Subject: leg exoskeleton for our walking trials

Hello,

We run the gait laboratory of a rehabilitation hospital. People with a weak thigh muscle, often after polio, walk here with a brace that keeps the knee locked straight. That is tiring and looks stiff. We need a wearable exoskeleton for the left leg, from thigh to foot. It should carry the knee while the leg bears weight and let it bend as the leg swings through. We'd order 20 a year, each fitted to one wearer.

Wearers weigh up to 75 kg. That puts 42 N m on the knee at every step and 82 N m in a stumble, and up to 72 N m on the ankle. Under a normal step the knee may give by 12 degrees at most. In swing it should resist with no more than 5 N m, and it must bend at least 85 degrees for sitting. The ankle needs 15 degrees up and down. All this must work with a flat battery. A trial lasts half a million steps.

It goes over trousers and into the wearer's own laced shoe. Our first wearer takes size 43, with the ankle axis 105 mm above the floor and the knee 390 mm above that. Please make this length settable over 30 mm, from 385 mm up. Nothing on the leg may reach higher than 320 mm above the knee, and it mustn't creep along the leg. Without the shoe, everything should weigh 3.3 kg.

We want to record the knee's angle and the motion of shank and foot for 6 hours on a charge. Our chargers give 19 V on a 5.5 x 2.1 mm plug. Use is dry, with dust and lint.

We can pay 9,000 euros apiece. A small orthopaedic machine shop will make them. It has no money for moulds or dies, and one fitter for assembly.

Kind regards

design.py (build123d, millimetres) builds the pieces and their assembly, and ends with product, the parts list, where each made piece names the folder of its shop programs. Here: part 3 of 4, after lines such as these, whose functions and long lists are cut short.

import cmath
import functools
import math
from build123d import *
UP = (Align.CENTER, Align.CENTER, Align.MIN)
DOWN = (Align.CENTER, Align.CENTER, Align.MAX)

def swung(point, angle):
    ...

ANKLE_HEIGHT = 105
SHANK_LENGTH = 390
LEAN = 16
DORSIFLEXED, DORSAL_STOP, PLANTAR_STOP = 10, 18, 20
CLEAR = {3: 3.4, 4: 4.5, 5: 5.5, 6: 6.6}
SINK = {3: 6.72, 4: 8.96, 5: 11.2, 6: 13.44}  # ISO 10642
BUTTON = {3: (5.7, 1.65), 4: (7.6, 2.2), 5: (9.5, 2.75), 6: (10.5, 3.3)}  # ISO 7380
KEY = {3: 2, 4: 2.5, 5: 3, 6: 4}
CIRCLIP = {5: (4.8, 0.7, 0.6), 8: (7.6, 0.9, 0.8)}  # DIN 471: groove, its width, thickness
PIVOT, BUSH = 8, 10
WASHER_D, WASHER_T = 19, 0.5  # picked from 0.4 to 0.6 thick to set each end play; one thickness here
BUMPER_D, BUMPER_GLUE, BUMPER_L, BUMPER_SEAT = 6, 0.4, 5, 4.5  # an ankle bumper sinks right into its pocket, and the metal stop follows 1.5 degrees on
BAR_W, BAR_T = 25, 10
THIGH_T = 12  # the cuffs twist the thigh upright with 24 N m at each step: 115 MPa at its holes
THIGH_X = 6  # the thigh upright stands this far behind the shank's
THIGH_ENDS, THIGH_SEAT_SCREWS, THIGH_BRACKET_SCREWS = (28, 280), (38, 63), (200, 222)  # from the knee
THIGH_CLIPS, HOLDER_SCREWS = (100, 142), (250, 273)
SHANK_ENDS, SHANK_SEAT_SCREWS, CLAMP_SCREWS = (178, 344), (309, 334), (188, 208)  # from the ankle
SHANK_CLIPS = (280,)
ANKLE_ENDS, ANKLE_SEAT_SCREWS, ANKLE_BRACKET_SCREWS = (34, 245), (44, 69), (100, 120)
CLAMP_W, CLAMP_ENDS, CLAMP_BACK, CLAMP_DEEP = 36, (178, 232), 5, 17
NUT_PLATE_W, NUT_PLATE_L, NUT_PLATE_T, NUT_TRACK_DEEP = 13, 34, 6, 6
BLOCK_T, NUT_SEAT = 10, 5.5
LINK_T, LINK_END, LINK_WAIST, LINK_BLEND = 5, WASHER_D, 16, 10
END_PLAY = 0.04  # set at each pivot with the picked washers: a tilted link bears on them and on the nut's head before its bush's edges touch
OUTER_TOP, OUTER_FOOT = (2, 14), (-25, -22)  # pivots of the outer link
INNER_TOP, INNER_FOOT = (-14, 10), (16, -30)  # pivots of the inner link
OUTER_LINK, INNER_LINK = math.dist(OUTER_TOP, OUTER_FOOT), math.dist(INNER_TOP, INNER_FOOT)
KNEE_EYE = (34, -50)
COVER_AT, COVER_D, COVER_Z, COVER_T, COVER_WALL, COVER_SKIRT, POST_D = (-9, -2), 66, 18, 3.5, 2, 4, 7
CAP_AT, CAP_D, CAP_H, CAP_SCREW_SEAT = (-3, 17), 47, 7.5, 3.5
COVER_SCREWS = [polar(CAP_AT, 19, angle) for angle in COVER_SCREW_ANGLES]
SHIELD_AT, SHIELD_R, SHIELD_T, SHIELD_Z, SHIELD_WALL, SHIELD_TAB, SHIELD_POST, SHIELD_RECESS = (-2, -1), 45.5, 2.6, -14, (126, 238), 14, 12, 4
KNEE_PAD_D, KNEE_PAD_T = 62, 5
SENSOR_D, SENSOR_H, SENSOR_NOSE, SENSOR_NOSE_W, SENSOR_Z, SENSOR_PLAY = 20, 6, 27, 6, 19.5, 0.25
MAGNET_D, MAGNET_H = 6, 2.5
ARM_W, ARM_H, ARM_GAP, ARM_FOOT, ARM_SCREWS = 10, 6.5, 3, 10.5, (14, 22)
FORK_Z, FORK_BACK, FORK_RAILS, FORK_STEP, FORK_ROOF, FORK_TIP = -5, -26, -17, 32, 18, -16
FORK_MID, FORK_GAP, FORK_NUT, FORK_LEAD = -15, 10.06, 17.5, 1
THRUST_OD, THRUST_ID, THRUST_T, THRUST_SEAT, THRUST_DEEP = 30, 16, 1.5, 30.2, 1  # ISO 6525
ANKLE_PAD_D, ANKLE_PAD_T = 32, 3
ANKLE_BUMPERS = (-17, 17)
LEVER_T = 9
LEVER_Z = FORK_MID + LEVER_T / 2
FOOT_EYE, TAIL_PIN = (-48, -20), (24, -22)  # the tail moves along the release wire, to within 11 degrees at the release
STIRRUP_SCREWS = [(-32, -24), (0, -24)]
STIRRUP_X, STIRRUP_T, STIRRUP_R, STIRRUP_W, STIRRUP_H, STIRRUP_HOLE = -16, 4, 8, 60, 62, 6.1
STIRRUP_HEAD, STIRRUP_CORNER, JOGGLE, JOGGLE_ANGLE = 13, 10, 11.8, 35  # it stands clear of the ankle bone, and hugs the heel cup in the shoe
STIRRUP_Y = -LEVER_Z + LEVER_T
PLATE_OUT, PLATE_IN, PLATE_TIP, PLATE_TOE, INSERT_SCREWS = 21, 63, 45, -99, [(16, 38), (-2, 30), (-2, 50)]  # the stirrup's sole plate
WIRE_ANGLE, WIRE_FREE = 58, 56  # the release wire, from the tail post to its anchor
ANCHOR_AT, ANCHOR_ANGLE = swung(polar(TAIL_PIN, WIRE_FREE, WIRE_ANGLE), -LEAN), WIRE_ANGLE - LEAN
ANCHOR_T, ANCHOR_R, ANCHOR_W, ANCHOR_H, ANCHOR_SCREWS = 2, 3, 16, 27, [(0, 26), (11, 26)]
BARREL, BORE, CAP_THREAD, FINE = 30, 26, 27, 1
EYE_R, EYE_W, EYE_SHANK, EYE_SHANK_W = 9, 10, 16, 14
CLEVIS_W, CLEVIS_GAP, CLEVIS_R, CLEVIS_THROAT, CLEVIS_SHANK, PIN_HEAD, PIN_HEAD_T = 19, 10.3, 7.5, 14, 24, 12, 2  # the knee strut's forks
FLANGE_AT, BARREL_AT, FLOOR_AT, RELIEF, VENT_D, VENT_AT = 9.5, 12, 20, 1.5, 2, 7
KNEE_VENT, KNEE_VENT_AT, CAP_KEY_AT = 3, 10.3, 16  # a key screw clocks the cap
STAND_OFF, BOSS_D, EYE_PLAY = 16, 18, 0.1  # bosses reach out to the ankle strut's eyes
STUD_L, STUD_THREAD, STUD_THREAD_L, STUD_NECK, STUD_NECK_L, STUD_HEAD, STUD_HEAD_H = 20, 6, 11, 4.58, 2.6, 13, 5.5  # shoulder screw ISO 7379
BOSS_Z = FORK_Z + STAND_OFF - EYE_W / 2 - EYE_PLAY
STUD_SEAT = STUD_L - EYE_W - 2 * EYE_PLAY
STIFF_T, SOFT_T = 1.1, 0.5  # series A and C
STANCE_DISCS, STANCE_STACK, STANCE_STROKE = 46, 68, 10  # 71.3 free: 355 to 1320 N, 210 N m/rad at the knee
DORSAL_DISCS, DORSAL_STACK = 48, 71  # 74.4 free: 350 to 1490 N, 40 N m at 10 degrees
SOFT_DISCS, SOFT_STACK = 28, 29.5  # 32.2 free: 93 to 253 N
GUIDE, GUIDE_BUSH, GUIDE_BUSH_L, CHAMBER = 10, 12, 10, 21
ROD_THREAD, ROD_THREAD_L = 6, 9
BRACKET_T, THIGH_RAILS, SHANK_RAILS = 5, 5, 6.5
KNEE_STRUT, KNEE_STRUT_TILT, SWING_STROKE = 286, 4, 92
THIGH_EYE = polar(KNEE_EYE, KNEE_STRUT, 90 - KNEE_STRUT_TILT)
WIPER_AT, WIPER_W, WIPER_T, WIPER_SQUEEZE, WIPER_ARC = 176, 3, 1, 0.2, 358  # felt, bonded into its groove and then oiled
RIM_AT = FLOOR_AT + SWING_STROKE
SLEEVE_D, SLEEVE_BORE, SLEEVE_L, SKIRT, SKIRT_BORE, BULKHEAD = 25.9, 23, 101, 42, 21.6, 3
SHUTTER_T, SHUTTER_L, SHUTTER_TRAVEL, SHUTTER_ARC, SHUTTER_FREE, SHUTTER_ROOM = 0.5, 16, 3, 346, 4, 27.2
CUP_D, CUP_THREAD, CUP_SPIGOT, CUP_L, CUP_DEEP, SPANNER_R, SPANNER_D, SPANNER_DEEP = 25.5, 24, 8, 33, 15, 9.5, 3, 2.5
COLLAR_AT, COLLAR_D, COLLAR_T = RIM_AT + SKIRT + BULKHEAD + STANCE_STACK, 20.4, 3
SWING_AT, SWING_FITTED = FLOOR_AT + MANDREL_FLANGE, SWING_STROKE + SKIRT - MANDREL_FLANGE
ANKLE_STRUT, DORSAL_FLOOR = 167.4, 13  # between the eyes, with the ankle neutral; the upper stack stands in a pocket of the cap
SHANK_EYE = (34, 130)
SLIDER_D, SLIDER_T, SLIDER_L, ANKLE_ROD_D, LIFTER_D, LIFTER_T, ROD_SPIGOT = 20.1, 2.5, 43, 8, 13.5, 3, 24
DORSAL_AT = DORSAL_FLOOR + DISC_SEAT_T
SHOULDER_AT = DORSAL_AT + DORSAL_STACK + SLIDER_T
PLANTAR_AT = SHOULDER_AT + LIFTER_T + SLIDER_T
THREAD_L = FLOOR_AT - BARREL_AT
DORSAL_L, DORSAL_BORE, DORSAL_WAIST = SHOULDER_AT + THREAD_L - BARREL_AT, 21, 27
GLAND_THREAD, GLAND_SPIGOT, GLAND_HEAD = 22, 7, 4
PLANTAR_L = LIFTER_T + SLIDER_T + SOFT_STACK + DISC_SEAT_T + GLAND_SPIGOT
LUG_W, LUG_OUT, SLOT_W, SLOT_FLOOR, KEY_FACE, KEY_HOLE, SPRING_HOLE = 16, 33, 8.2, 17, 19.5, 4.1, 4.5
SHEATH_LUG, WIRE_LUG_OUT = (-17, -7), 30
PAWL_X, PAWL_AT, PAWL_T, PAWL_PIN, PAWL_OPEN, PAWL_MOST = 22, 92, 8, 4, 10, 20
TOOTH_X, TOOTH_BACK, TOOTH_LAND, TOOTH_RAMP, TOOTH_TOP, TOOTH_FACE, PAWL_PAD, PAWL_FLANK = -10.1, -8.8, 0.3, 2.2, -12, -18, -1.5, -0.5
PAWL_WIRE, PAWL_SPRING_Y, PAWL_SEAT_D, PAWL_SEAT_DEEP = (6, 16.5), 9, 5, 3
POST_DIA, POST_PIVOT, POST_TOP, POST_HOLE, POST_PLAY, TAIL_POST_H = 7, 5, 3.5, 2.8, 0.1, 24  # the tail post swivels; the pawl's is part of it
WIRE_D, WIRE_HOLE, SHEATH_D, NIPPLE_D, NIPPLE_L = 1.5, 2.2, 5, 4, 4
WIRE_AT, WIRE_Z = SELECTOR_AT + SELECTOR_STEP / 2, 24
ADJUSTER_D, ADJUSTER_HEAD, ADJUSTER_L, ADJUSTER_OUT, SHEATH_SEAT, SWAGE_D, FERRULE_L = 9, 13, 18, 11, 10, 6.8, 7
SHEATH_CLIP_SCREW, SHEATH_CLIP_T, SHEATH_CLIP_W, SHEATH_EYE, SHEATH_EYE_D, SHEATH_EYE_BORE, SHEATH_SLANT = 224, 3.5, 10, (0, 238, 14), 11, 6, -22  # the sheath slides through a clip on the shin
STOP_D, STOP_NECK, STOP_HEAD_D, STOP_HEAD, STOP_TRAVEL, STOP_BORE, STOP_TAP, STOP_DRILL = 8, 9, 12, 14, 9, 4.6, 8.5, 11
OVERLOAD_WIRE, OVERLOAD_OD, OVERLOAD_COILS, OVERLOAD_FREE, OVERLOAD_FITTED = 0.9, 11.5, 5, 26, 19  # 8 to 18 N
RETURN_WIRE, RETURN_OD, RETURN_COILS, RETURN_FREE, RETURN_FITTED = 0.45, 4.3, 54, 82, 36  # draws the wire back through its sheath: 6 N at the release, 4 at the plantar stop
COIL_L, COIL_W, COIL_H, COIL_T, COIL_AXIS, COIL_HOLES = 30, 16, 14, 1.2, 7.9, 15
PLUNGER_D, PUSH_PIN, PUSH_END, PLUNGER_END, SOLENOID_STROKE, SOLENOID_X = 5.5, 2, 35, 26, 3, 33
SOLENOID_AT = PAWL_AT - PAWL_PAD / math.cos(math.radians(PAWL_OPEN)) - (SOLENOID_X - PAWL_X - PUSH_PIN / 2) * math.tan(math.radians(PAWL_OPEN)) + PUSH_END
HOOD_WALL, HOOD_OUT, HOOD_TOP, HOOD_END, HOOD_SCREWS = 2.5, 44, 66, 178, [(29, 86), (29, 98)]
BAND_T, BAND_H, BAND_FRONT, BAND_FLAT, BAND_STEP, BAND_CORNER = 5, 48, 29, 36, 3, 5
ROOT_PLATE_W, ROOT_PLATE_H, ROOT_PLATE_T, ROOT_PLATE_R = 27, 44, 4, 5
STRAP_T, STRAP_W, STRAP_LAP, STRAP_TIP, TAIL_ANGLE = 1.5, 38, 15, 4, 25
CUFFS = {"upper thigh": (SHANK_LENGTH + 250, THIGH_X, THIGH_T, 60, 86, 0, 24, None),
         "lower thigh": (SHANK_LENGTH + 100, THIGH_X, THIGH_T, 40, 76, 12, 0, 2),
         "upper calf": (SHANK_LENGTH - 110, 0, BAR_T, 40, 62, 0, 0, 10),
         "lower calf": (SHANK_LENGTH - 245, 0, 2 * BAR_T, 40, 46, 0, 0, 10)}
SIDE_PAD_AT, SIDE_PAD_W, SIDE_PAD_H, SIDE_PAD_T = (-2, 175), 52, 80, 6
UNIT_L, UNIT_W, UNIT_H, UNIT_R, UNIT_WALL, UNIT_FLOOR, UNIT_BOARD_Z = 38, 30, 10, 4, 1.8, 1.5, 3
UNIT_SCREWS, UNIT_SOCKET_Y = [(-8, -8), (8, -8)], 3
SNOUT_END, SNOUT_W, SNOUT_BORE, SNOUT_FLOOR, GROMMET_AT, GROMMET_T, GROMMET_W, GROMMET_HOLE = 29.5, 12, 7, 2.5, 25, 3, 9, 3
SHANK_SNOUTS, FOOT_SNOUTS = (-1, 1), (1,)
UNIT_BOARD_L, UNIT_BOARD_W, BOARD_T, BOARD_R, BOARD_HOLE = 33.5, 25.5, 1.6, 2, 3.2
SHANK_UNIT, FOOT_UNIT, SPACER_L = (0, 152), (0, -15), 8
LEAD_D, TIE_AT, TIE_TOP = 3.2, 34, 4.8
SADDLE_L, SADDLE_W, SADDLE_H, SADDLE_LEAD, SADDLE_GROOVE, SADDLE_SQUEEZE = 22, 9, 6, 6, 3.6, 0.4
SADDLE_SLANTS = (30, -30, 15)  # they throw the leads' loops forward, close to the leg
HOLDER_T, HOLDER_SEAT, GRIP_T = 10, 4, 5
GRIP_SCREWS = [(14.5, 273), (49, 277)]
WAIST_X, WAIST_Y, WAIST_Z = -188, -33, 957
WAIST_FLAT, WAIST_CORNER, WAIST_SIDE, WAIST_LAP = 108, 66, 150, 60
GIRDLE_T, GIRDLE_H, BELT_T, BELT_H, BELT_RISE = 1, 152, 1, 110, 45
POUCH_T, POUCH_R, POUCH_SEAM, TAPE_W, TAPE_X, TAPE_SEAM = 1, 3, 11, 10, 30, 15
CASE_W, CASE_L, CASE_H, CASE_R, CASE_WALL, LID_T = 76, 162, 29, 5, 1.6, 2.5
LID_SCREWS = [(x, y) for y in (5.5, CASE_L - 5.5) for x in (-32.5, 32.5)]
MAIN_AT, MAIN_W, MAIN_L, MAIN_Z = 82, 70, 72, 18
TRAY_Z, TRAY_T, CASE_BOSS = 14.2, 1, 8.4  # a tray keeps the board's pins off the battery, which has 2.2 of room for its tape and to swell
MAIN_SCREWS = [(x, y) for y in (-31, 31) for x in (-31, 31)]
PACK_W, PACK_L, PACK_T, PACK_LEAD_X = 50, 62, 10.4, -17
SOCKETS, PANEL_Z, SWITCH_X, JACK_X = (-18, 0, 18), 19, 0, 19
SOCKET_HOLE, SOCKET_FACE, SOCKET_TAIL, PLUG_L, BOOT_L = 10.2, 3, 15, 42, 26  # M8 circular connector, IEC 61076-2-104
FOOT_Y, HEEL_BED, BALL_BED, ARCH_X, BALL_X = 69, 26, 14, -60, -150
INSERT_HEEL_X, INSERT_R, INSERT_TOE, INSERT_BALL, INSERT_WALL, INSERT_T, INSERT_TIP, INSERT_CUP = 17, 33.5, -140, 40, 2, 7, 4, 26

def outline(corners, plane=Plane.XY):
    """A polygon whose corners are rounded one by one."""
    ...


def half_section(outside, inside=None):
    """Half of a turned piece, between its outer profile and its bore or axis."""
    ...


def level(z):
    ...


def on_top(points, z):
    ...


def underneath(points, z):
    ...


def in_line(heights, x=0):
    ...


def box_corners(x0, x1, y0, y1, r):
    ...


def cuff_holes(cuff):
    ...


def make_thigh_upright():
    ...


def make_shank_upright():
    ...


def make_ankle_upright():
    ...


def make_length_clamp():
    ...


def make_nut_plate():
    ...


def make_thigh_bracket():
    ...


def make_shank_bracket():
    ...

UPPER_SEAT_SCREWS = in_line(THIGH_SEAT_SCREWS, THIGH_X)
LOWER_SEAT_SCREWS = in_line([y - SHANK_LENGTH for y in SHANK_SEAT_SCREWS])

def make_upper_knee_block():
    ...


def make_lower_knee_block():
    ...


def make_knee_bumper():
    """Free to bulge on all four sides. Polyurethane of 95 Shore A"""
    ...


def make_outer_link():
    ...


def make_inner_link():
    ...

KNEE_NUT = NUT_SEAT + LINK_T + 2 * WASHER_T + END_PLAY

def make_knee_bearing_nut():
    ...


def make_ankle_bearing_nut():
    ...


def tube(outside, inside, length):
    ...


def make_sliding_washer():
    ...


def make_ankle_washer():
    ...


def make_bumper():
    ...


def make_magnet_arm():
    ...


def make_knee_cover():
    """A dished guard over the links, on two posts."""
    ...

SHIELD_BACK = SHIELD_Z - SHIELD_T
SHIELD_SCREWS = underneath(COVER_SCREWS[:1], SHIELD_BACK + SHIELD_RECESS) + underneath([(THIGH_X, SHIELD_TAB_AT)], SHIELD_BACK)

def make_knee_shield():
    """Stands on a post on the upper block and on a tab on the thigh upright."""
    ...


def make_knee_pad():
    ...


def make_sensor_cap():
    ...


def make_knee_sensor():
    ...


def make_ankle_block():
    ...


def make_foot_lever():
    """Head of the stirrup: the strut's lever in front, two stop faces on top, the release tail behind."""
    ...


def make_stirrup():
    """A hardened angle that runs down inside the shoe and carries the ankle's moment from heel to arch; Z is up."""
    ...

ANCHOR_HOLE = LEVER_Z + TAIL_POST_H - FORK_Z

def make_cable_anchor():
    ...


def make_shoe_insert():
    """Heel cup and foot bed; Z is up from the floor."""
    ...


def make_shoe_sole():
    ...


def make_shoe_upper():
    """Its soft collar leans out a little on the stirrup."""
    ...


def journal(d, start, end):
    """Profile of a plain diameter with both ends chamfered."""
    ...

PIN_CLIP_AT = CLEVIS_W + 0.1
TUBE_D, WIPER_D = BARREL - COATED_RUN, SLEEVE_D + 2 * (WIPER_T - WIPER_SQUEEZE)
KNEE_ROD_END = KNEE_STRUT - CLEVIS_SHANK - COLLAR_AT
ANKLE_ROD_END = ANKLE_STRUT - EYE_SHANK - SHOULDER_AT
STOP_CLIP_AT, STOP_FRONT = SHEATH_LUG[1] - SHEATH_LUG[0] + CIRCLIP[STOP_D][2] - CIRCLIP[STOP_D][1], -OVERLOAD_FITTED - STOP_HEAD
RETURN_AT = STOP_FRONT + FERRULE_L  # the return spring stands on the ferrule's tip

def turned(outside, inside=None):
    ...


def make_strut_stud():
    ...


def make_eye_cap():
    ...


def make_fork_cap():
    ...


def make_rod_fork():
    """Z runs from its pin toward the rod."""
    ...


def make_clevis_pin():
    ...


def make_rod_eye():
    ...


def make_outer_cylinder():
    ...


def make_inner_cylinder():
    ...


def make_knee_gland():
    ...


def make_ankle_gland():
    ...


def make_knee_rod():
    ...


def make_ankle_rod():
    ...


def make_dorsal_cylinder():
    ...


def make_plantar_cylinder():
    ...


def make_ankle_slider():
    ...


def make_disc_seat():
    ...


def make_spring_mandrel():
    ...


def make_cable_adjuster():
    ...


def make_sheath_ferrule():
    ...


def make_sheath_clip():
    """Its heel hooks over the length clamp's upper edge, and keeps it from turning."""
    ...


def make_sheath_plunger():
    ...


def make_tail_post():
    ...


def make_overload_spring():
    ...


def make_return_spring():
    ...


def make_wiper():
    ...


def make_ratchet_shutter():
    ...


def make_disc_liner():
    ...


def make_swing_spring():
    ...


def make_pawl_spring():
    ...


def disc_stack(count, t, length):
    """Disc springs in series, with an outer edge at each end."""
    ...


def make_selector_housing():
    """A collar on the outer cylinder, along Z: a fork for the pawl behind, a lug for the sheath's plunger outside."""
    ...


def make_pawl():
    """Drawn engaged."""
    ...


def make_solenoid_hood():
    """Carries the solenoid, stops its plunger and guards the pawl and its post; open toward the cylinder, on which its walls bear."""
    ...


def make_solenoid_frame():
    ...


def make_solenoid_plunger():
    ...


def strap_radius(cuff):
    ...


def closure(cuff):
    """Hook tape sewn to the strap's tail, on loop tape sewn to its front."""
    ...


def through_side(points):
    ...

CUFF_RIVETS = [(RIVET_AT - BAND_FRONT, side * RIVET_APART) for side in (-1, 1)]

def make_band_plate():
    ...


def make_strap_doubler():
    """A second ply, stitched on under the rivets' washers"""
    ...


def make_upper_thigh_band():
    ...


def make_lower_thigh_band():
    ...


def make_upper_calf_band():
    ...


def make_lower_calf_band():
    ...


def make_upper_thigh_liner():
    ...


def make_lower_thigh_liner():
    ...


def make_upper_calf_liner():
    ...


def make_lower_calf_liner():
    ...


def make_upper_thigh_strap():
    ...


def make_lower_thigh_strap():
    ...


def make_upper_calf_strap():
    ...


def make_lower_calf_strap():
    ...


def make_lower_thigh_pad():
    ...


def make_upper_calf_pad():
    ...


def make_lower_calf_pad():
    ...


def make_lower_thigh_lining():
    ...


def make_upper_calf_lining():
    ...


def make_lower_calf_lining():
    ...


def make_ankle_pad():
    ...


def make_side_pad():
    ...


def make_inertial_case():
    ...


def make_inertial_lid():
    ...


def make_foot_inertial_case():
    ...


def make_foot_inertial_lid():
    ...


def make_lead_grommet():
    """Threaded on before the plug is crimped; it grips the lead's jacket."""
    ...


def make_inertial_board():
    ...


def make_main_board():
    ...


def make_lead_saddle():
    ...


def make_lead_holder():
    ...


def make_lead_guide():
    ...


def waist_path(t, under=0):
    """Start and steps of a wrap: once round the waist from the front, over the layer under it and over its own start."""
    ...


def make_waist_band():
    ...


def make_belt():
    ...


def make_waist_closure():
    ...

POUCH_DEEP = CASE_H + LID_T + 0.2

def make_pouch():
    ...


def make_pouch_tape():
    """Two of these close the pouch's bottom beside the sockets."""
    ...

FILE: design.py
def make_controller_case():
    """Y is up, Z outward."""
    with BuildPart() as part:
        extrude(outline(box_corners(-CASE_W / 2, CASE_W / 2, 0, CASE_L, CASE_R)), CASE_H, dir=(0, 0, 1))
        fillet(part.edges().group_by(Axis.Z)[0], POUCH_R)
        inner = CASE_W / 2 - CASE_WALL
        extrude(outline(box_corners(-inner, inner, CASE_WALL, CASE_L - CASE_WALL, CASE_R - CASE_WALL), level(CASE_WALL)), CASE_H, dir=(0, 0, 1), mode=Mode.SUBTRACT)
        for places, top in ((LID_SCREWS, CASE_H), ([(x, y + MAIN_AT) for x, y in MAIN_SCREWS], TRAY_Z)):
            with Locations(*on_top(places, top)):
                Cylinder(CASE_BOSS / 2, top - CASE_WALL, align=DOWN)
                Cylinder(2, 7, align=DOWN, mode=Mode.SUBTRACT)
        with Locations(*[(side * (PACK_W / 2 + 1.1), MAIN_AT, CASE_WALL) for side in (-1, 1)]):  # ribs beside the battery
            Box(1.6, 40, 6, align=UP)
        with BuildSketch(Plane.XZ):
            with Locations(*[(x, PANEL_Z) for x in SOCKETS]):
                Circle(SOCKET_HOLE / 2)
        extrude(amount=-CASE_WALL, mode=Mode.SUBTRACT)
        with BuildSketch(Plane.XZ.offset(-CASE_L)):
            with Locations((SWITCH_X, PANEL_Z)):
                Rectangle(13.7, 8.5)
            with Locations((JACK_X, PANEL_Z)):
                Circle(4.1)
        extrude(amount=CASE_WALL, mode=Mode.SUBTRACT)
    return part.part


def make_board_tray():
    with BuildPart() as part:
        with BuildSketch():
            RectangleRounded(MAIN_W + 1, MAIN_L, 4)
        extrude(amount=TRAY_T)
        with Locations(*MAIN_SCREWS):
            Cylinder(CASE_BOSS / 2 - 0.5, MAIN_Z - TRAY_Z, align=UP)
            Hole(CLEAR[3] / 2)
    return part.part


def make_controller_lid():
    with BuildPart() as part:
        extrude(outline(box_corners(-CASE_W / 2, CASE_W / 2, 0, CASE_L, CASE_R)), LID_T, dir=(0, 0, 1))
        chamfer(part.edges().group_by(Axis.Z)[-1], 0.8)
        with Locations(*[(side * (CASE_W / 2 - CASE_WALL - 1), CASE_L / 2) for side in (-1, 1)]):  # locating ribs
            Box(1.5, CASE_L - 26, 2, align=DOWN)
        extrude(outline(box_corners(6 - CASE_W / 2, CASE_W / 2 - 6, 12, CASE_L - 12, CASE_R)), LID_T - CASE_WALL, dir=(0, 0, 1), mode=Mode.SUBTRACT)
        with Locations(*on_top(LID_SCREWS, LID_T)):
            CounterSinkHole(CLEAR[3] / 2, SINK[3] / 2, counter_sink_angle=90)
    return part.part


# ================================================================ bought parts
def make_battery():
    with BuildPart() as part:
        Box(PACK_W, PACK_L, PACK_T, align=UP)
        fillet(part.edges().filter_by(Axis.Y), 2)
    return part.part


def make_socket():
    return turned([(5, -SOCKET_TAIL), (5, -12), (10, -12), (10, 0), (13, 0), (13, SOCKET_FACE)], [(0, -SOCKET_TAIL), (0, -4), (8, -4), (8, SOCKET_FACE)])


def make_plug():
    return turned([(8, -6.5), (8, 0), (11, 0), (11, 9), (9.5, 9), (9.5, 11), (11, 11), (11, PLUG_L - 2), (10, PLUG_L)])


def make_plug_boot():
    return turned([(10, 0), (10, 6), (5.5, BOOT_L)])


def make_charge_socket():
    return turned([(6.5, -13), (6.5, -8), (8, -8), (8, 0), (10, 0), (10, 2)], [(0, -13), (0, 1), (2, 1), (2, -7), (5.6, -7), (5.6, 2)])


def make_power_switch():
    with BuildPart() as part:
        Box(15, 10.5, 1.5, align=UP)
        Box(13.4, 8.2, 10.5, align=DOWN)
        with BuildSketch(Plane.XZ):  # snap wedges
            Polygon((6.6, -CASE_WALL), (6.6, -7), (7.3, -CASE_WALL), align=None)
            mirror(about=Plane.YZ)
        extrude(amount=1.9, both=True)
        extrude(outline([(-5.4, 1.5, 0), (5.4, 1.5, 0), (5.4, 1.9, 0), (0, 2.2, 0), (-5, 3.7, 0)], Plane.XZ), 3.2, both=True)
        with Locations((0, 0, -10.5), (5, 0, -10.5)):
            Box(0.8, 2.8, 6, align=DOWN)
    return part.part


@functools.cache
def button_screw(d, length):
    across, high = BUTTON[d]
    with BuildPart() as part:
        with BuildSketch(Plane.XZ):
            with BuildLine():
                Polyline((0.22 * across, high), (0, high), (0, -length), (0.4 * d, -length), (d / 2, 0.1 * d - length), (d / 2, 0), (across / 2, 0), (across / 2, 0.15 * high))
                RadiusArc((across / 2, 0.15 * high), (0.22 * across, high), -0.55 * across)
            make_face()
        revolve(axis=Axis.Z)
        with BuildSketch(level(high)):
            RegularPolygon(KEY[d] / 2, 6, major_radius=False)
        extrude(amount=-0.6 * high, mode=Mode.SUBTRACT)
    return part.part


@functools.cache
def sunk_screw(d, length):
    with BuildPart() as part:
        revolve(half_section([(0.8 * d, -length), (d, 0.1 * d - length), (d, (d - SINK[d]) / 2), (SINK[d], 0)]), Axis.Z)
        with BuildSketch():
            RegularPolygon(KEY[d] / 2, 6, major_radius=False)
        extrude(amount=-0.4 * d, mode=Mode.SUBTRACT)
    return part.part


def hexagon_nut(d, flats, high):
    with BuildPart() as part:
        with BuildSketch():
            RegularPolygon(flats / 2, 6, major_radius=False)
        extrude(amount=high)
        Hole(d / 2)
    return part.part


RIVET_D, RIVET_HEAD, RIVET_HEAD_H, RIVET_WASHER_T = 4, 7, 2.4, 0.8
RIVET_GRIP = BAND_T + 2 * STRAP_T + RIVET_WASHER_T


def make_rivet():
    head = RIVET_HEAD / 2
    dome = (head**2 + RIVET_HEAD_H**2) / (2 * RIVET_HEAD_H)
    with BuildPart() as part:
        with BuildSketch(Plane.XZ):
            with BuildLine():
                Polyline((head, 0), (RIVET_D / 2, 0), (RIVET_D / 2, -RIVET_GRIP), (head, -RIVET_GRIP))
                RadiusArc((head, -RIVET_GRIP), (0, -RIVET_GRIP - RIVET_HEAD_H), dome)
                Line((0, -RIVET_GRIP - RIVET_HEAD_H), (0, RIVET_HEAD_H))
                RadiusArc((0, RIVET_HEAD_H), (head, 0), dome)
            make_face()
        revolve(axis=Axis.Z)
    return part.part


def circlip(size):
    groove, _, t = CIRCLIP[size]
    k = size / 8  # the lugs keep their proportions
    with BuildPart() as part:
        with BuildSketch():
            with Locations((0, 0.3 * k)):
                Circle(groove / 2 + 1.2 * k)
            with Locations((0, -4.6 * k)):
                RectangleRounded(6.6 * k, 4.6 * k, 1.2 * k)
                Rectangle(1.8 * k, 6 * k, mode=Mode.SUBTRACT)
            Circle(groove / 2, mode=Mode.SUBTRACT)
            with Locations((-2.1 * k, -5.4 * k), (2.1 * k, -5.4 * k)):
                Circle(0.6 * k, mode=Mode.SUBTRACT)
        extrude(amount=t)
    return part.part


# ================================================================ kinematics
def four_bar(flexion):
    """For a knee angle: the turn of the outer link, the inner link and the strut, and how much the strut shortens."""
    a, b, c, d, eye, top = (complex(*p) for p in (OUTER_FOOT, OUTER_TOP, INNER_TOP, INNER_FOOT, KNEE_EYE, THIGH_EYE))
    turn = cmath.rect(1, math.radians(flexion))
    span = c - (d - a) * turn - b
    foot = b + cmath.rect(OUTER_LINK, cmath.phase(span) + math.acos((OUTER_LINK**2 + abs(span) ** 2 - INNER_LINK**2) / (2 * OUTER_LINK * abs(span))))
    strut = foot + (eye - a) * turn - top
    turns = [(foot - b) / (a - b), (foot + (d - a) * turn - c) / (d - c), strut / (eye - top)]
    return (*(math.degrees(cmath.phase(t)) for t in turns), KNEE_STRUT - abs(strut))


def ankle_strut(dorsiflexion):
    """For an ankle angle: the strut's length, and its slant to the shank."""
    x, y = swung(FOOT_EYE, DORSIFLEXED - dorsiflexion - LEAN)
    return math.dist((x, y), SHANK_EYE), math.degrees(math.atan2(x - SHANK_EYE[0], SHANK_EYE[1] - y))


def wire_drawn(dorsiflexion):
    return math.dist(swung(TAIL_PIN, DORSIFLEXED - dorsiflexion - LEAN), ANCHOR_AT) - WIRE_FREE


PAWL_CLEAR = min(k / 10 for k in range(10 * PAWL_OPEN) if PAWL_X + swung((TOOTH_X, TOOTH_FACE), k / 10)[0] > SLEEVE_D / 2 + SHUTTER_T)
NIPPLE_AT = PAWL_X + swung(PAWL_WIRE, PAWL_CLEAR)[0] + POST_DIA / 2 - SHEATH_LUG[0]
KNEE_FLEXION = max(k / 100 for k in range(9000, 10000) if four_bar(k / 100)[3] <= SWING_STROKE)  # the rod meets the fork cap's anvil, past both springs
ANKLE_LIFT = ANKLE_STRUT - ankle_strut(DORSIFLEXED)[0]

FOOT = Pos(0, 0, ANKLE_HEIGHT) * Rot(90, 0, 0)
SHANK = FOOT * Rot(0, 0, LEAN)
KNEE = SHANK * Pos(0, SHANK_LENGTH)
STRUT = KNEE * Pos(*THIGH_EYE) * Rot(0, 0, -KNEE_STRUT_TILT)  # midway between the links, so that its thrust doesn't bend them
SPRING_LEG = SHANK * Pos(*SHANK_EYE, FORK_Z + STAND_OFF) * Rot(0, 0, ankle_strut(DORSIFLEXED)[1])
PAWL_PLACE = STRUT * Pos(PAWL_X, -PAWL_AT) * Rot(0, 0, PAWL_OPEN)
SOLENOID = STRUT * Pos(SOLENOID_X, -SOLENOID_AT, -LUG_W / 2) * Rot(0, 0, -90)
RELEASE = STRUT * Pos(SHEATH_LUG[0], -WIRE_AT, WIRE_Z) * Rot(0, 90, 0)  # Z runs back along the wire from the front of the sheath's lug
UPPER_SHEATH = RELEASE * Pos(0, 0, STOP_FRONT) * Rot(180, 0, 0)
LOWER_SHEATH = SHANK * Pos(*ANCHOR_AT, FORK_Z + ANCHOR_HOLE) * Rot(0, 0, ANCHOR_ANGLE) * Rot(0, 90, 0)
LOWER_POST = FOOT * Pos(*TAIL_PIN, LEVER_Z) * Rot(0, 0, 180 + WIRE_ANGLE)
UNITS = [SHANK * Pos(*SHANK_UNIT, -BAR_T), FOOT * Pos(*FOOT_UNIT, LEVER_Z + SPACER_L)]
GROMMETS = [unit * Pos(0, UNIT_SOCKET_Y, TIE_TOP + LEAD_D / 2) * Rot(90, 90 * side, 0) * Pos(0, 0, GROMMET_AT) for unit, snouts in zip(UNITS, (SHANK_SNOUTS, FOOT_SNOUTS)) for side in snouts]
SADDLES = [p * Rot(0, 0, slant) for p, slant in zip([*[KNEE * Pos(THIGH_X, y) for y in THIGH_CLIPS[::-1]], SHANK * Pos(0, *SHANK_CLIPS)], SADDLE_SLANTS)]
WAIST = Pos(WAIST_X, WAIST_Y, WAIST_Z)
CASE = WAIST * Pos(0, POUCH_DEEP - 0.1, -POUCH_T) * Rot(90, 0, 0)
SOCKET_PLACES = [CASE * Pos(x, 0, PANEL_Z) * Rot(90, 0, 0) for x in SOCKETS]
SWITCH, JACK = (CASE * Pos(x, CASE_L, PANEL_Z) * Rot(-90, 0, 0) for x in (SWITCH_X, JACK_X))
CUFF = {name: SHANK * Pos(x, height, -face) * Rot(-90, 0, 0) for name, (height, x, face, *_) in CUFFS.items()}
BAND_ROOTS = [cuff * Pos(0, BAND_T) * Rot(-90, 0, 0) for cuff in CUFF.values()]
PAD = {name: CUFF[name] * Pos(-BAND_FRONT - c[5], strap_radius(name), c[7]) for name, c in CUFFS.items() if c[7] is not None}
# each knee pivot, with Z from the block's middle toward its link
PIVOTS = [KNEE * p for p in underneath([INNER_TOP, INNER_FOOT], 0) + on_top([OUTER_TOP, OUTER_FOOT], 0)]
PINS = [KNEE * p for p in underneath([THIGH_EYE, KNEE_EYE], CLEVIS_W / 2)]
STUDS = [SHANK * Pos(*SHANK_EYE, BOSS_Z), FOOT * Pos(*FOOT_EYE, BOSS_Z)]
LINK_Z = BLOCK_T / 2 + WASHER_T + END_PLAY / 2
STIRRUP = Pos(STIRRUP_X, STIRRUP_Y + JOGGLE, HEEL_BED)


def link_place(top, foot, z):
    return KNEE * Pos(*top, z) * Rot(0, 0, math.degrees(math.atan2(foot[1] - top[1], foot[0] - top[0])))


OUTER = link_place(OUTER_TOP, OUTER_FOOT, LINK_Z)


def down(strut, s=0):
    """Place of a turned piece, s below a strut's upper eye."""
    return strut * Rot(90, 0, 0) * Pos(0, 0, s)


def at(frame, x=0, y=0, z=0):
    return [round(v, 4) for v in (frame * Pos(x, y, z)).position]


def way(frame, x=0, y=0, z=0):
    return [round(v, 6) for v in ((frame * Pos(x, y, z)).position - frame.position).normalized()]


def copies(name, *numbers):
    return [f"{name}-{k}" for k in numbers]

def put(names, side=None, travel=40):
    return {"put": [names] if isinstance(names, str) else names, **({"from": side, "travel": travel} if side else {})}


if __name__ == "__main__":
    washer, bumper, stud, clip, knee_nut = make_sliding_washer(), make_bumper(), make_strut_stud(), circlip(PIVOT), make_knee_bearing_nut()
    ankle_washer, clevis_pin, tape, band_plate = make_ankle_washer(), make_clevis_pin(), make_pouch_tape(), make_band_plate()
    slider, nipple, rivet, doubler, waist_closure = make_ankle_slider(), tube(NIPPLE_D, WIRE_D, NIPPLE_L), make_rivet(), make_strap_doubler(), make_waist_closure()
    link_bush, eye_bush, guide_bush = tube(BUSH, PIVOT, LINK_T), tube(BUSH, PIVOT, 8), tube(GUIDE_BUSH, GUIDE, GUIDE_BUSH_L)
    unit_board, grommet, saddle, disc_seat, sheath_end = make_inertial_board(), make_lead_grommet(), make_lead_saddle(), make_disc_seat(), tube(SHEATH_D, WIRE_HOLE, SHEATH_SEAT)
    socket, plug, boot, insert = make_socket(), make_plug(), make_plug_boot(), turned([(4, -5), (4, 0)], [(3, -5), (3, 0)])
    rivet_washer, spacer, thin_nut, socket_nut = tube(9, 4.3, RIVET_WASHER_T), tube(6, 3.2, SPACER_L), hexagon_nut(6, 10, 3), hexagon_nut(10, 12, 2.5)
    board_screws = [(x, y + MAIN_AT) for x, y in MAIN_SCREWS]
    assembly = Compound(children=[
        KNEE * make_upper_knee_block(),  # Upper knee block-1
        KNEE * make_lower_knee_block(),  # Lower knee block-1
        OUTER * make_outer_link(),  # Outer link-1
        link_place(INNER_TOP, INNER_FOOT, -LINK_Z - LINK_T) * make_inner_link(),  # Inner link-1
        *[p * Pos(0, 0, LINK_Z) * link_bush for p in PIVOTS],  # Link bush
        *[p * Pos(0, 0, z) * washer for p in PIVOTS for z in (BLOCK_T / 2, LINK_Z + LINK_T + END_PLAY / 2)],  # Sliding washer
        *[p * Pos(0, 0, BLOCK_T / 2 - NUT_SEAT + KNEE_NUT) * knee_nut for p in PIVOTS],  # Knee bearing nut
        *[p * Pos(0, 0, -BLOCK_T / 2) * Rot(180, 0, 0) * sunk_screw(5, 16) for p in PIVOTS],  # Pivot screw
        KNEE * Pos(0, 0, -BLOCK_T / 2) * make_knee_bumper(),  # Knee bumper-1
        KNEE * Pos(THIGH_X, 0) * make_thigh_upright(),  # Thigh upright-1
        SHANK * make_shank_upright(),  # Shank upright-1
        SHANK * Pos(0, 0, -BAR_T) * make_ankle_upright(),  # Ankle upright-1
        KNEE * make_thigh_bracket(),  # Thigh bracket-1
        SHANK * Pos(0, 0, -BAR_T) * make_shank_bracket(),  # Shank bracket-1
        *[KNEE * p * sunk_screw(6, 14) for p in on_top(UPPER_SEAT_SCREWS + in_line(THIGH_BRACKET_SCREWS, THIGH_X) + LOWER_SEAT_SCREWS, BLOCK_T / 2)],  # Frame screw
        *[SHANK * p * sunk_screw(6, 14) for p in on_top(in_line(ANKLE_SEAT_SCREWS + ANKLE_BRACKET_SCREWS), FORK_Z)],  # Frame screw
        SHANK * make_length_clamp(),  # Length clamp-1
        SHANK * Pos(0, sum(CLAMP_SCREWS) / 2, NUT_TRACK_DEEP - 2 * BAR_T - NUT_PLATE_T) * make_nut_plate(),  # Nut plate-1
        *[SHANK * p * button_screw(6, 25) for p in on_top(in_line(CLAMP_SCREWS), CLAMP_BACK)],  # Clamp screw

        SHANK * make_ankle_block(),  # Ankle block-1
        *[SHANK * Pos(x, FORK_ROOF + BUMPER_SEAT, FORK_MID) * Rot(90, 0, 0) * bumper for x in ANKLE_BUMPERS],  # Bumper
        *[FOOT * Pos(0, 0, z) * ankle_washer for z in (LEVER_Z - LEVER_T + THRUST_DEEP - THRUST_T, LEVER_Z - THRUST_DEEP)],  # Ankle washer
        SHANK * Pos(0, 0, FORK_BACK - ANKLE_PAD_T) * make_ankle_pad(),  # Ankle pad-1
        SHANK * Pos(0, 0, FORK_Z) * make_ankle_bearing_nut(),  # Ankle bearing nut-1
        SHANK * Pos(0, 0, FORK_BACK) * Rot(180, 0, 0) * sunk_screw(5, 16),  # Pivot screw-5
        FOOT * make_foot_lever(),  # Foot lever-1
        FOOT * Pos(0, 0, FORK_MID - 4) * eye_bush,  # Eye bush-1
        STIRRUP * make_stirrup(),  # Stirrup-1
        *[FOOT * p * button_screw(6, 12) for p in underneath(STIRRUP_SCREWS, -STIRRUP_Y - STIRRUP_T)],  # Stirrup screw
        Pos(0, FOOT_Y) * make_shoe_insert(),  # Shoe insert-1
        *[STIRRUP * p * sunk_screw(3, 6) for p in on_top(INSERT_SCREWS, INSERT_T)],  # Insert screw
        Pos() * make_shoe_sole(),  # Shoe sole-1
        Pos() * make_shoe_upper(),  # Shoe upper-1

        *[p * clevis_pin for p in PINS],  # Clevis pin
        *[p * Pos(0, 0, -STUD_SEAT) * stud for p in STUDS],  # Strut stud
        *[p * Pos(0, 0, PIN_CLIP_AT + 0.05) * clip for p in PINS],  # Circlip
        *[p * Pos(0, 0, z - 4) * eye_bush for places, z in ((PINS, CLEVIS_W / 2), (STUDS, EYE_PLAY + EYE_W / 2)) for p in places],  # Eye bush
        down(SPRING_LEG) * make_eye_cap(),  # Eye cap-1
        SPRING_LEG * Pos(0, ANKLE_LIFT - ANKLE_STRUT) * make_rod_eye(),  # Rod eye-1
        down(STRUT) * make_fork_cap(),  # Fork cap-1
        STRUT * Pos(0, -KNEE_STRUT) * Rot(-90, 0, 0) * make_rod_fork(),  # Rod fork-1
        down(STRUT) * make_outer_cylinder(),  # Outer cylinder-1
        down(STRUT, WIPER_AT) * make_wiper(),  # Wiper-1
        down(STRUT, RIM_AT) * make_ratchet_shutter(),  # Ratchet shutter-1
        down(STRUT, FLOOR_AT) * make_spring_mandrel(),  # Spring mandrel-1
        down(STRUT, SWING_AT) * make_swing_spring(),  # Swing spring-1
        down(STRUT, RIM_AT) * make_inner_cylinder(),  # Inner cylinder-1
        down(STRUT, COLLAR_AT - STANCE_STACK) * disc_stack(STANCE_DISCS, STIFF_T, STANCE_STACK),  # Stance spring-1
        down(STRUT, COLLAR_AT) * make_knee_rod(),  # Knee rod-1
        down(STRUT, RIM_AT + SLEEVE_L) * make_knee_gland(),  # Knee gland-1
        down(STRUT, RIM_AT + SLEEVE_L + CUP_DEEP + 0.5) * guide_bush,  # Guide bush-1
        down(STRUT) * make_selector_housing(),  # Selector housing-1
        *[STRUT * Pos(-x, -s) * Rot(0, -90, 0) * button_screw(4, 6) for x, s in ((KEY_FACE, PAWL_AT), (TUBE_D / 2, CAP_KEY_AT))],  # Key screw
        PAWL_PLACE * make_pawl(),  # Pawl-1
        PAWL_PLACE * Pos(0, 0, -LUG_W / 2) * turned(journal(PAWL_PIN, 0, LUG_W)),  # Pawl pin-1
        STRUT * Pos(BARREL / 2, PAWL_SPRING_Y - PAWL_AT) * Rot(0, 90, 0) * make_pawl_spring(),  # Pawl spring-1
        STRUT * make_solenoid_hood(),  # Solenoid hood-1
        SOLENOID * make_solenoid_frame(),  # Solenoid frame-1
        SOLENOID * Pos(0, 0, COIL_AXIS) * Rot(0, 90, 0) * make_solenoid_plunger(),  # Solenoid plunger-1
        *[SOLENOID * p * button_screw(3, 4) for p in underneath([(-COIL_HOLES / 2, 0), (COIL_HOLES / 2, 0)], -HOOD_WALL)],  # Solenoid screw
        *[STRUT * Pos(x, -s) * Rot(turn, 0, 0) * Pos(0, 0, LUG_W / 2 + HOOD_WALL) * button_screw(3, 6) for turn in (0, 180) for x, s in HOOD_SCREWS],  # Hood screw

        down(SPRING_LEG, BARREL_AT) * make_dorsal_cylinder(),  # Dorsal cylinder-1
        down(SPRING_LEG, SHOULDER_AT) * make_plantar_cylinder(),  # Plantar cylinder-1
        *[down(SPRING_LEG, s) * disc_seat for s in (DORSAL_FLOOR, PLANTAR_AT + SOFT_STACK)],  # Disc seat
        down(SPRING_LEG, DORSAL_AT) * make_disc_liner(),  # Disc liner-1
        down(SPRING_LEG, DORSAL_AT) * disc_stack(DORSAL_DISCS, STIFF_T, DORSAL_STACK - ANKLE_LIFT),  # Dorsal spring-1
        down(SPRING_LEG, PLANTAR_AT) * disc_stack(SOFT_DISCS, SOFT_T, SOFT_STACK),  # Plantar spring-1
        down(SPRING_LEG, SHOULDER_AT - ANKLE_LIFT) * Rot(180, 0, 0) * slider,  # Ankle slider-1
        down(SPRING_LEG, SHOULDER_AT + LIFTER_T) * slider,  # Ankle slider-2
        down(SPRING_LEG, SHOULDER_AT - ANKLE_LIFT) * make_ankle_rod(),  # Ankle rod-1
        down(SPRING_LEG, SHOULDER_AT + PLANTAR_L) * make_ankle_gland(),  # Ankle gland-1
        down(SPRING_LEG, SHOULDER_AT + PLANTAR_L - GLAND_SPIGOT + 0.5) * guide_bush,  # Guide bush-2

        SHANK * Pos(0, 0, FORK_Z) * make_cable_anchor(),  # Cable anchor-1
        *[SHANK * p * button_screw(4, 8) for p in on_top(ANCHOR_SCREWS, FORK_Z + ANCHOR_T)],  # Anchor screw
        LOWER_SHEATH * Pos(0, 0, ADJUSTER_OUT) * make_cable_adjuster(),  # Cable adjuster-1
        *[LOWER_SHEATH * Pos(0, 0, z) * thin_nut for z in (0, -ANCHOR_T - 3)],  # Lock nut
        RELEASE * make_sheath_plunger(),  # Sheath plunger-1
        UPPER_SHEATH * make_sheath_ferrule(),  # Sheath ferrule-1
        *[p * Pos(0, 0, ADJUSTER_HEAD - SHEATH_SEAT) * sheath_end for p in (UPPER_SHEATH, LOWER_SHEATH * Pos(0, 0, ADJUSTER_OUT))],  # Sheath end
        SHANK * make_sheath_clip(),  # Sheath clip-1
        SHANK * Pos(0, SHEATH_CLIP_SCREW, CLAMP_BACK + SHEATH_CLIP_T) * button_screw(3, 8),  # Clip screw-1
        RELEASE * Pos(0, 0, SHEATH_LUG[1] - SHEATH_LUG[0]) * clip,  # Circlip-3
        RELEASE * Pos(0, 0, -OVERLOAD_FITTED) * make_overload_spring(),  # Overload spring-1
        RELEASE * Pos(0, 0, RETURN_AT) * make_return_spring(),  # Return spring-1
        RELEASE * Pos(0, 0, STOP_FRONT) * tube(WIRE_D, 0, NIPPLE_AT + NIPPLE_L - STOP_FRONT),  # Release wire-1
        LOWER_POST * make_tail_post(),  # Tail post-1
        LOWER_POST * Pos(0, 0, -LEVER_T - POST_PLAY - CIRCLIP[POST_PIVOT][2]) * Rot(0, 0, 90) * circlip(POST_PIVOT),  # Post circlip-1
        *[p * nipple for p in (RELEASE * Pos(0, 0, NIPPLE_AT), LOWER_POST * Pos(POST_DIA / 2, 0, TAIL_POST_H) * Rot(0, 90, 0), RELEASE * Pos(0, 0, RETURN_AT + RETURN_FITTED))],  # Wire nipple

        CUFF["upper thigh"] * make_upper_thigh_band(),  # Upper thigh band-1
        CUFF["lower thigh"] * make_lower_thigh_band(),  # Lower thigh band-1
        CUFF["upper calf"] * make_upper_calf_band(),  # Upper calf band-1
        CUFF["lower calf"] * make_lower_calf_band(),  # Lower calf band-1
        CUFF["upper thigh"] * make_upper_thigh_liner(),  # Upper thigh liner-1
        CUFF["lower thigh"] * make_lower_thigh_liner(),  # Lower thigh liner-1
        CUFF["upper calf"] * make_upper_calf_liner(),  # Upper calf liner-1
        CUFF["lower calf"] * make_lower_calf_liner(),  # Lower calf liner-1
        CUFF["upper thigh"] * make_upper_thigh_strap(),  # Upper thigh strap-1
        CUFF["lower thigh"] * make_lower_thigh_strap(),  # Lower thigh strap-1
        CUFF["upper calf"] * make_upper_calf_strap(),  # Upper calf strap-1
        CUFF["lower calf"] * make_lower_calf_strap(),  # Lower calf strap-1
        PAD["lower thigh"] * make_lower_thigh_pad(),  # Lower thigh pad-1
        PAD["upper calf"] * make_upper_calf_pad(),  # Upper calf pad-1
        PAD["lower calf"] * make_lower_calf_pad(),  # Lower calf pad-1
        PAD["lower thigh"] * make_lower_thigh_lining(),  # Lower thigh lining-1
        PAD["upper calf"] * make_upper_calf_lining(),  # Upper calf lining-1
        PAD["lower calf"] * make_lower_calf_lining(),  # Lower calf lining-1
        *[p * band_plate for p in BAND_ROOTS[:2]],  # Band plate
        *[root * p * sunk_screw(5, 18) for root in BAND_ROOTS[:2] for p in on_top(cuff_holes("thigh"), ROOT_PLATE_T)],  # Plate screw
        *[root * p * button_screw(5, 14) for root in BAND_ROOTS[2:] for p in on_top(cuff_holes("calf"), 0)],  # Cuff screw
        CUFF["upper thigh"] * closure("upper thigh"),  # Upper thigh closure-1
        CUFF["lower thigh"] * closure("lower thigh"),  # Lower thigh closure-1
        CUFF["upper calf"] * closure("upper calf"),  # Upper calf closure-1
        CUFF["lower calf"] * closure("lower calf"),  # Lower calf closure-1
        *[c * Pos(0, -STRAP_T) * Rot(90, 0, 0) * doubler for c in CUFF.values()],  # Strap doubler
        *[c * Pos(0, -2 * STRAP_T) * p * rivet_washer for c in CUFF.values() for p in through_side(CUFF_RIVETS)],  # Rivet washer
        *[c * Pos(0, BAND_T - RIVET_GRIP) * p * rivet for c in CUFF.values() for p in through_side(CUFF_RIVETS)],  # Rivet
        KNEE * Pos(*SIDE_PAD_AT, -THIGH_T - SIDE_PAD_T) * make_side_pad(),  # Side pad-1

        OUTER * Pos(0, 0, LINK_T) * make_magnet_arm(),  # Magnet arm-1
        OUTER * Pos(0, 0, LINK_T + ARM_H - MAGNET_H) * tube(MAGNET_D, 0, MAGNET_H),  # Magnet-1
        *[OUTER * Pos(x, 0, LINK_T + ARM_H) * sunk_screw(3, 10) for x in ARM_SCREWS],  # Arm screw
        KNEE * make_knee_cover(),  # Knee cover-1
        KNEE * make_knee_shield(),  # Knee shield-1
        *[KNEE * p * sunk_screw(3, 12) for p in SHIELD_SCREWS],  # Shield screw
        KNEE * Pos(*SHIELD_AT, SHIELD_BACK - KNEE_PAD_T) * make_knee_pad(),  # Knee pad-1
        KNEE * Pos(0, 0, SENSOR_Z) * make_knee_sensor(),  # Knee sensor-1
        KNEE * Pos(0, 0, COVER_Z + COVER_T) * make_sensor_cap(),  # Sensor cap-1
        *[KNEE * p * button_screw(3, 25) for p in on_top(COVER_SCREWS, COVER_Z + COVER_T + CAP_SCREW_SEAT)],  # Cover screw
        UNITS[0] * make_inertial_case(),  # Inertial case-1
        UNITS[1] * make_foot_inertial_case(),  # Foot inertial case-1
        *[p * grommet for p in GROMMETS],  # Lead grommet
        *[p * Pos(0, 0, UNIT_BOARD_Z) * unit_board for p in UNITS],  # Inertial board
        UNITS[0] * Pos(0, 0, UNIT_H) * make_inertial_lid(),  # Inertial lid-1
        UNITS[1] * Pos(0, 0, UNIT_H) * make_foot_inertial_lid(),  # Foot inertial lid-1
        *[UNITS[0] * p * button_screw(3, 20) for p in on_top(UNIT_SCREWS, UNIT_H + UNIT_FLOOR)],  # Unit screw
        *[UNITS[1] * p * button_screw(3, 25) for p in on_top(UNIT_SCREWS, UNIT_H + UNIT_FLOOR)],  # Cover screw
        *[UNITS[1] * p * spacer for p in on_top(UNIT_SCREWS, -SPACER_L)],  # Spacer
        *[p * saddle for p in SADDLES],  # Lead saddle
        *[p * Pos(0, 0, SADDLE_H) * button_screw(3, 12) for p in SADDLES],  # Saddle screw
        KNEE * make_lead_holder(),  # Lead holder-1
        KNEE * make_lead_guide(),  # Lead guide-1
        *[KNEE * p * button_screw(3, 10) for p in on_top(in_line(HOLDER_SCREWS, THIGH_X), HOLDER_SEAT) + on_top(GRIP_SCREWS, HOLDER_T + GRIP_T)],  # Holder screw
        *[KNEE * p * insert for p in on_top(GRIP_SCREWS, HOLDER_T)],  # Threaded insert

        WAIST * make_waist_band(),  # Waist band-1
        WAIST * Pos(0, 0, BELT_RISE) * make_belt(),  # Belt-1
        *[WAIST * Pos(*waist_path(t, under)[0]) * Pos(-t, WAIST_LAP / 2, z) * waist_closure for t, under, z in ((GIRDLE_T, 0, GIRDLE_H / 2), (BELT_T, GIRDLE_T, BELT_RISE + BELT_H / 2))],  # Waist closure
        WAIST * make_pouch(),  # Pouch-1
        *[WAIST * Pos(side * TAPE_X, 0) * tape for side in (-1, 1)],  # Pouch tape
        CASE * make_controller_case(),  # Controller case-1
        CASE * Pos(0, 0, CASE_H) * make_controller_lid(),  # Controller lid-1
        CASE * Pos(0, MAIN_AT, CASE_WALL) * make_battery(),  # Battery-1
        CASE * Pos(0, MAIN_AT, TRAY_Z) * make_board_tray(),  # Board tray-1
        CASE * Pos(0, MAIN_AT, MAIN_Z) * make_main_board(),  # Main board-1
        *[CASE * p * insert for p in on_top(board_screws, TRAY_Z) + on_top(LID_SCREWS, CASE_H)],  # Threaded insert
        *[CASE * p * button_screw(3, 10) for p in on_top(board_screws, MAIN_Z + BOARD_T)],  # Board screw
        *[CASE * p * sunk_screw(3, 8) for p in on_top(LID_SCREWS, CASE_H + LID_T)],  # Lid screw
        *[p * socket for p in SOCKET_PLACES[:2]],  # Socket
        SOCKET_PLACES[2] * make_socket(),  # Coil socket-1
        *[p * Pos(0, 0, -CASE_WALL - 2.5) * socket_nut for p in SOCKET_PLACES],  # Socket nut
        *[p * Pos(0, 0, SOCKET_FACE) * plug for p in SOCKET_PLACES[:2]],  # Plug
        *[p * Pos(0, 0, SOCKET_FACE + PLUG_L) * boot for p in SOCKET_PLACES[:2]],  # Plug boot
        SOCKET_PLACES[2] * Pos(0, 0, SOCKET_FACE) * make_plug(),  # Coil plug-1
        SOCKET_PLACES[2] * Pos(0, 0, SOCKET_FACE + PLUG_L) * make_plug_boot(),  # Coil plug boot-1
        SWITCH * make_power_switch(),  # Power switch-1
        JACK * make_charge_socket(),  # Charge socket-1
        JACK * Pos(0, 0, -CASE_WALL - 2) * hexagon_nut(8, 10, 2),  # Charge socket nut-1
    ])

    ALLOY, HARDENED, STAINLESS, CUTTING, STEEL = "aluminium 7075-T6", "stainless steel 420", "stainless steel 304", "stainless steel 303", "alloy steel 42CrMo4"
    BRIGHT, BLUE, NAVY = "aluminium", "#1b5573 fabric", "#232c55 fabric"

    def thread(male, d, pitch, start, end):
        return {"male": male, "d": d, "pitch": pitch, "from": start, "to": end}

    def along_z(male, d, pitch, start, end, place=(0, 0)):
        return thread(male, d, pitch, [*place, start], [*place, end])

    made = {
        "Thigh upright": (ALLOY, BRIGHT), "Shank upright": (ALLOY, BRIGHT), "Ankle upright": (ALLOY, BRIGHT), "Length clamp": (ALLOY, BRIGHT),
        "Nut plate": (STAINLESS, "stainless steel"), "Upper knee block": (ALLOY, BRIGHT),
        "Lower knee block": (ALLOY, BRIGHT), "Thigh bracket": (ALLOY, BRIGHT),
        "Shank bracket": (ALLOY, BRIGHT, along_z(False, STUD_THREAD, 1, BOSS_Z + BAR_T - STUD_SEAT, -SHANK_RAILS, SHANK_EYE)),
        "Outer link": (HARDENED, "stainless steel"), "Inner link": (HARDENED, "stainless steel"),
        "Knee bearing nut": (STEEL, "nickel"), "Ankle bearing nut": (STEEL, "nickel"),  # from quenched and tempered bar, 30 HRC
        "Sliding washer": ("acetal (POM)", "white plastic"), "Knee bumper": ("rubber PU", "black rubber"), **{name: ("rubber", "black rubber") for name in ("Bumper", "Lead grommet")},
        "Ankle block": (ALLOY, "black anodised aluminium"),
        "Foot lever": (ALLOY, BRIGHT, along_z(False, STUD_THREAD, 1, BOSS_Z - STUD_SEAT, -STIRRUP_Y, FOOT_EYE)),
        "Stirrup": (HARDENED, "stainless steel"), "Shoe insert": ("PA12", "black plastic"), "Cable anchor": (HARDENED, "stainless steel"),
        "Eye cap": (ALLOY, BRIGHT, along_z(True, CAP_THREAD, FINE, BARREL_AT + RELIEF, FLOOR_AT)),
        "Rod eye": (ALLOY, BRIGHT, thread(False, ROD_THREAD, 1, [0, EYE_SHANK, 0], [0, BUSH / 2, 0])),
        "Fork cap": (ALLOY, BRIGHT),
        "Rod fork": (ALLOY, BRIGHT, along_z(False, ROD_THREAD, 1, CLEVIS_SHANK, CLEVIS_THROAT)), "Clevis pin": (STEEL, "nickel"),
        "Outer cylinder": (ALLOY, BRIGHT), "Wiper": ("felt", "grey felt"),
        "Inner cylinder": ("case-hardening steel 16MnCr5", "blackened steel", along_z(False, CUP_THREAD, FINE, SLEEVE_L, SLEEVE_L - CUP_SPIGOT - 1)),
        "Knee gland": (ALLOY, BRIGHT, along_z(True, CUP_THREAD, FINE, -RELIEF, -CUP_SPIGOT)),
        "Knee rod": (STEEL, "nickel", along_z(True, ROD_THREAD, 1, KNEE_ROD_END + RELIEF, KNEE_ROD_END + ROD_THREAD_L)),
        **{f"{name} spring": ("spring steel", "steel") for name in ("Swing", "Pawl", "Overload", "Return")},
        "Selector housing": (ALLOY, BRIGHT), "Sheath plunger": ("acetal (POM)", "white plastic", along_z(False, 6, 1, STOP_FRONT, STOP_FRONT + STOP_TAP)),
        **{name: ("spring steel", "steel") for name in ("Ratchet shutter", "Disc liner", "Disc seat")}, "Spring mandrel": ("acetal (POM)", "white plastic"),
        "Pawl": ("tool steel O1", "blackened steel"),
        "Solenoid hood": ("PA12", "#a9a9a2 plastic"),
        "Dorsal cylinder": (ALLOY, BRIGHT, along_z(False, CAP_THREAD, FINE, 0, THREAD_L), along_z(False, CAP_THREAD, FINE, DORSAL_L, DORSAL_L - THREAD_L)),
        "Plantar cylinder": (ALLOY, BRIGHT, along_z(True, CAP_THREAD, FINE, THREAD_L - RELIEF, 0), along_z(False, GLAND_THREAD, FINE, PLANTAR_L, PLANTAR_L - GLAND_SPIGOT - 1)),
        "Ankle gland": (ALLOY, BRIGHT, along_z(True, GLAND_THREAD, FINE, -RELIEF, -GLAND_SPIGOT)),
        "Ankle rod": (STEEL, "nickel", along_z(True, ROD_THREAD, 1, ANKLE_ROD_END + RELIEF, ANKLE_ROD_END + ROD_THREAD_L)),
        "Ankle slider": (STEEL, "blackened steel"),
        "Cable adjuster": (STAINLESS, "stainless steel", along_z(True, 6, 1, -RELIEF, -ADJUSTER_L)),
        "Sheath ferrule": (STAINLESS, "stainless steel", along_z(True, 6, 1, -RELIEF, -FERRULE_L)), "Sheath clip": ("PA12", "white plastic"),
        "Knee shield": ("PA12", "#8f8f84 plastic"), "Knee pad": ("foam", "#1f4468 foam"),
        "Tail post": (CUTTING, "stainless steel"),
        **{f"{cuff.capitalize()} band": (ALLOY, BRIGHT) for cuff in CUFFS},
        **{f"{cuff.capitalize()} liner": ("foam", "#1f4468 foam") for cuff in CUFFS},
        **{f"{cuff.capitalize()} strap": ("fabric", BLUE) for cuff in CUFFS},
        **{f"{cuff.capitalize()} pad": ("foam", "white foam") for cuff in PAD},
        **{f"{cuff.capitalize()} lining": ("fabric", NAVY) for cuff in PAD},

        "Band plate": (ALLOY, BRIGHT), "Strap doubler": ("fabric", BLUE), "Ankle pad": ("foam", "black foam"), "Board tray": ("PA12", "white plastic"),
        "Side pad": ("foam", "#1c4a52 foam"), "Magnet arm": ("PA12", "white plastic"), "Knee cover": ("PA12", "white plastic"), "Sensor cap": ("PA12", "#23466a plastic"),
        **{f"{unit} {half}": ("PA12", "white plastic") for unit in ("Inertial", "Foot inertial") for half in ("case", "lid")}, "Inertial board": ("FR4", "green"),
        "Lead saddle": ("PA12", "black plastic"), "Lead holder": ("PA12", "black plastic"), "Lead guide": ("PA12", "white plastic"),
        "Waist band": ("fabric", "#d2bd9b fabric"), "Belt": ("fabric", "black fabric"), "Pouch": ("fabric", "#d2bd9b fabric"), "Pouch tape": ("fabric", "#d2bd9b fabric"),
        "Controller case": ("PA12", "white plastic"), "Controller lid": ("PA12", "white plastic"), "Main board": ("FR4", "green"),
    }
    SOLENOID_NAME = "push solenoid 6 V, 5 W, frame 30 x 16 x 14, without return spring"
    PLUG_NAME, SOCKET_NAME = "circular cable plug M8 A, 4 pins, screened, 30 V, 3 A", "circular connector M8 A, 4 pins, panel, front mount, 30 V, 3 A"
    SHOE_NAME, LINED = "the wearer's laced shoe, size 43, wide fitting, insole taken out", {"material": "mild steel strip with sintered bronze and PTFE lining", "finish": "tin-plated steel"}
    DISCS, TAPE = {"material": "spring steel", "finish": "blackened steel"}, {"material": "fabric", "finish": NAVY}
    bought = {
        "Pivot screw": {"bought": "ISO10642 M5x16"}, "Frame screw": {"bought": "ISO10642 M6x14"}, "Insert screw": {"bought": "ISO10642 M3x6"},
        "Arm screw": {"bought": "ISO10642 M3x10"}, "Lid screw": {"bought": "ISO10642 M3x8"}, "Shield screw": {"bought": "ISO10642 M3x12"}, "Clip screw": {"bought": "ISO7380 M3x8"},
        "Clamp screw": {"bought": "ISO7380 M6x25"}, "Stirrup screw": {"bought": "ISO7380 M6x12"},
        "Plate screw": {"bought": "ISO10642 M5x18"}, "Cuff screw": {"bought": "ISO7380 M5x14"}, "Anchor screw": {"bought": "ISO7380 M4x8"}, "Key screw": {"bought": "ISO7380 M4x6"},
        "Cover screw": {"bought": "ISO7380 M3x25"}, "Unit screw": {"bought": "ISO7380 M3x20"}, "Saddle screw": {"bought": "ISO7380 M3x12"},
        "Holder screw": {"bought": "ISO7380 M3x10"}, "Hood screw": {"bought": "ISO7380 M3x6"}, "Board screw": {"bought": "ISO7380 M3x10"}, "Solenoid screw": {"bought": "ISO7380 M3x4"},
        "Lock nut": {"bought": "ISO4035 M6"}, "Pawl pin": {"bought": f"ISO2338 {PAWL_PIN}x{LUG_W}"}, "Rivet": {"bought": f"RIVET {RIVET_D}x{RIVET_GRIP:g}"}, "Rivet washer": {"bought": "ISO7089 M4"},
        "Threaded insert": {"bought": "INSERT M3x5"}, "Magnet": {"bought": "MAGNET 6x2.5"},  # magnetised across its diameter
        "Circlip": {"bought": "shaft circlip DIN 471 8 x 0.8, groove 7.6 x 0.9", **DISCS, "grams": 0.24, "flexible": True},
        "Post circlip": {"bought": "shaft circlip DIN 471 5 x 0.6, groove 4.8 x 0.7", **DISCS, "grams": 0.07, "flexible": True},
        "Strut stud": {"bought": "shoulder screw 8 x 20, M6, ISO 7379, 12.9", "material": "alloy steel 12.9", "finish": "blackened steel", "grams": 15.1,
                       "threads": [along_z(True, STUD_THREAD, 1, -STUD_NECK_L, -STUD_THREAD_L)]},
        "Ankle washer": {"bought": "composite thrust washer ISO 6525, 16 x 30 x 1.5", **LINED, "grams": 5.5},
        "Release wire": {"bought": "stainless wire rope 7 x 7, 1.5 mm, its straight end in the selector", "material": STAINLESS, "finish": "steel", "grams": 0.7, "flexible": True},
        "Sheath end": {"bought": "lined Bowden sheath 5 mm, its end in a fitting", "material": "spring steel", "finish": "white plastic", "grams": 0.6},
        **{f"{cuff.capitalize()} closure": {"bought": f"sew-on hook-and-loop tape 38 x 80, mated pair, {cuff}", **TAPE, "grams": 2} for cuff in CUFFS},
        "Waist closure": {"bought": "sew-on hook-and-loop tape 50 x 100, mated pair", **TAPE, "finish": "black fabric", "grams": 3.3},
        "Link bush": {"bought": "wrapped composite bush 8 x 10 x 5", **LINED, "grams": 1.1},
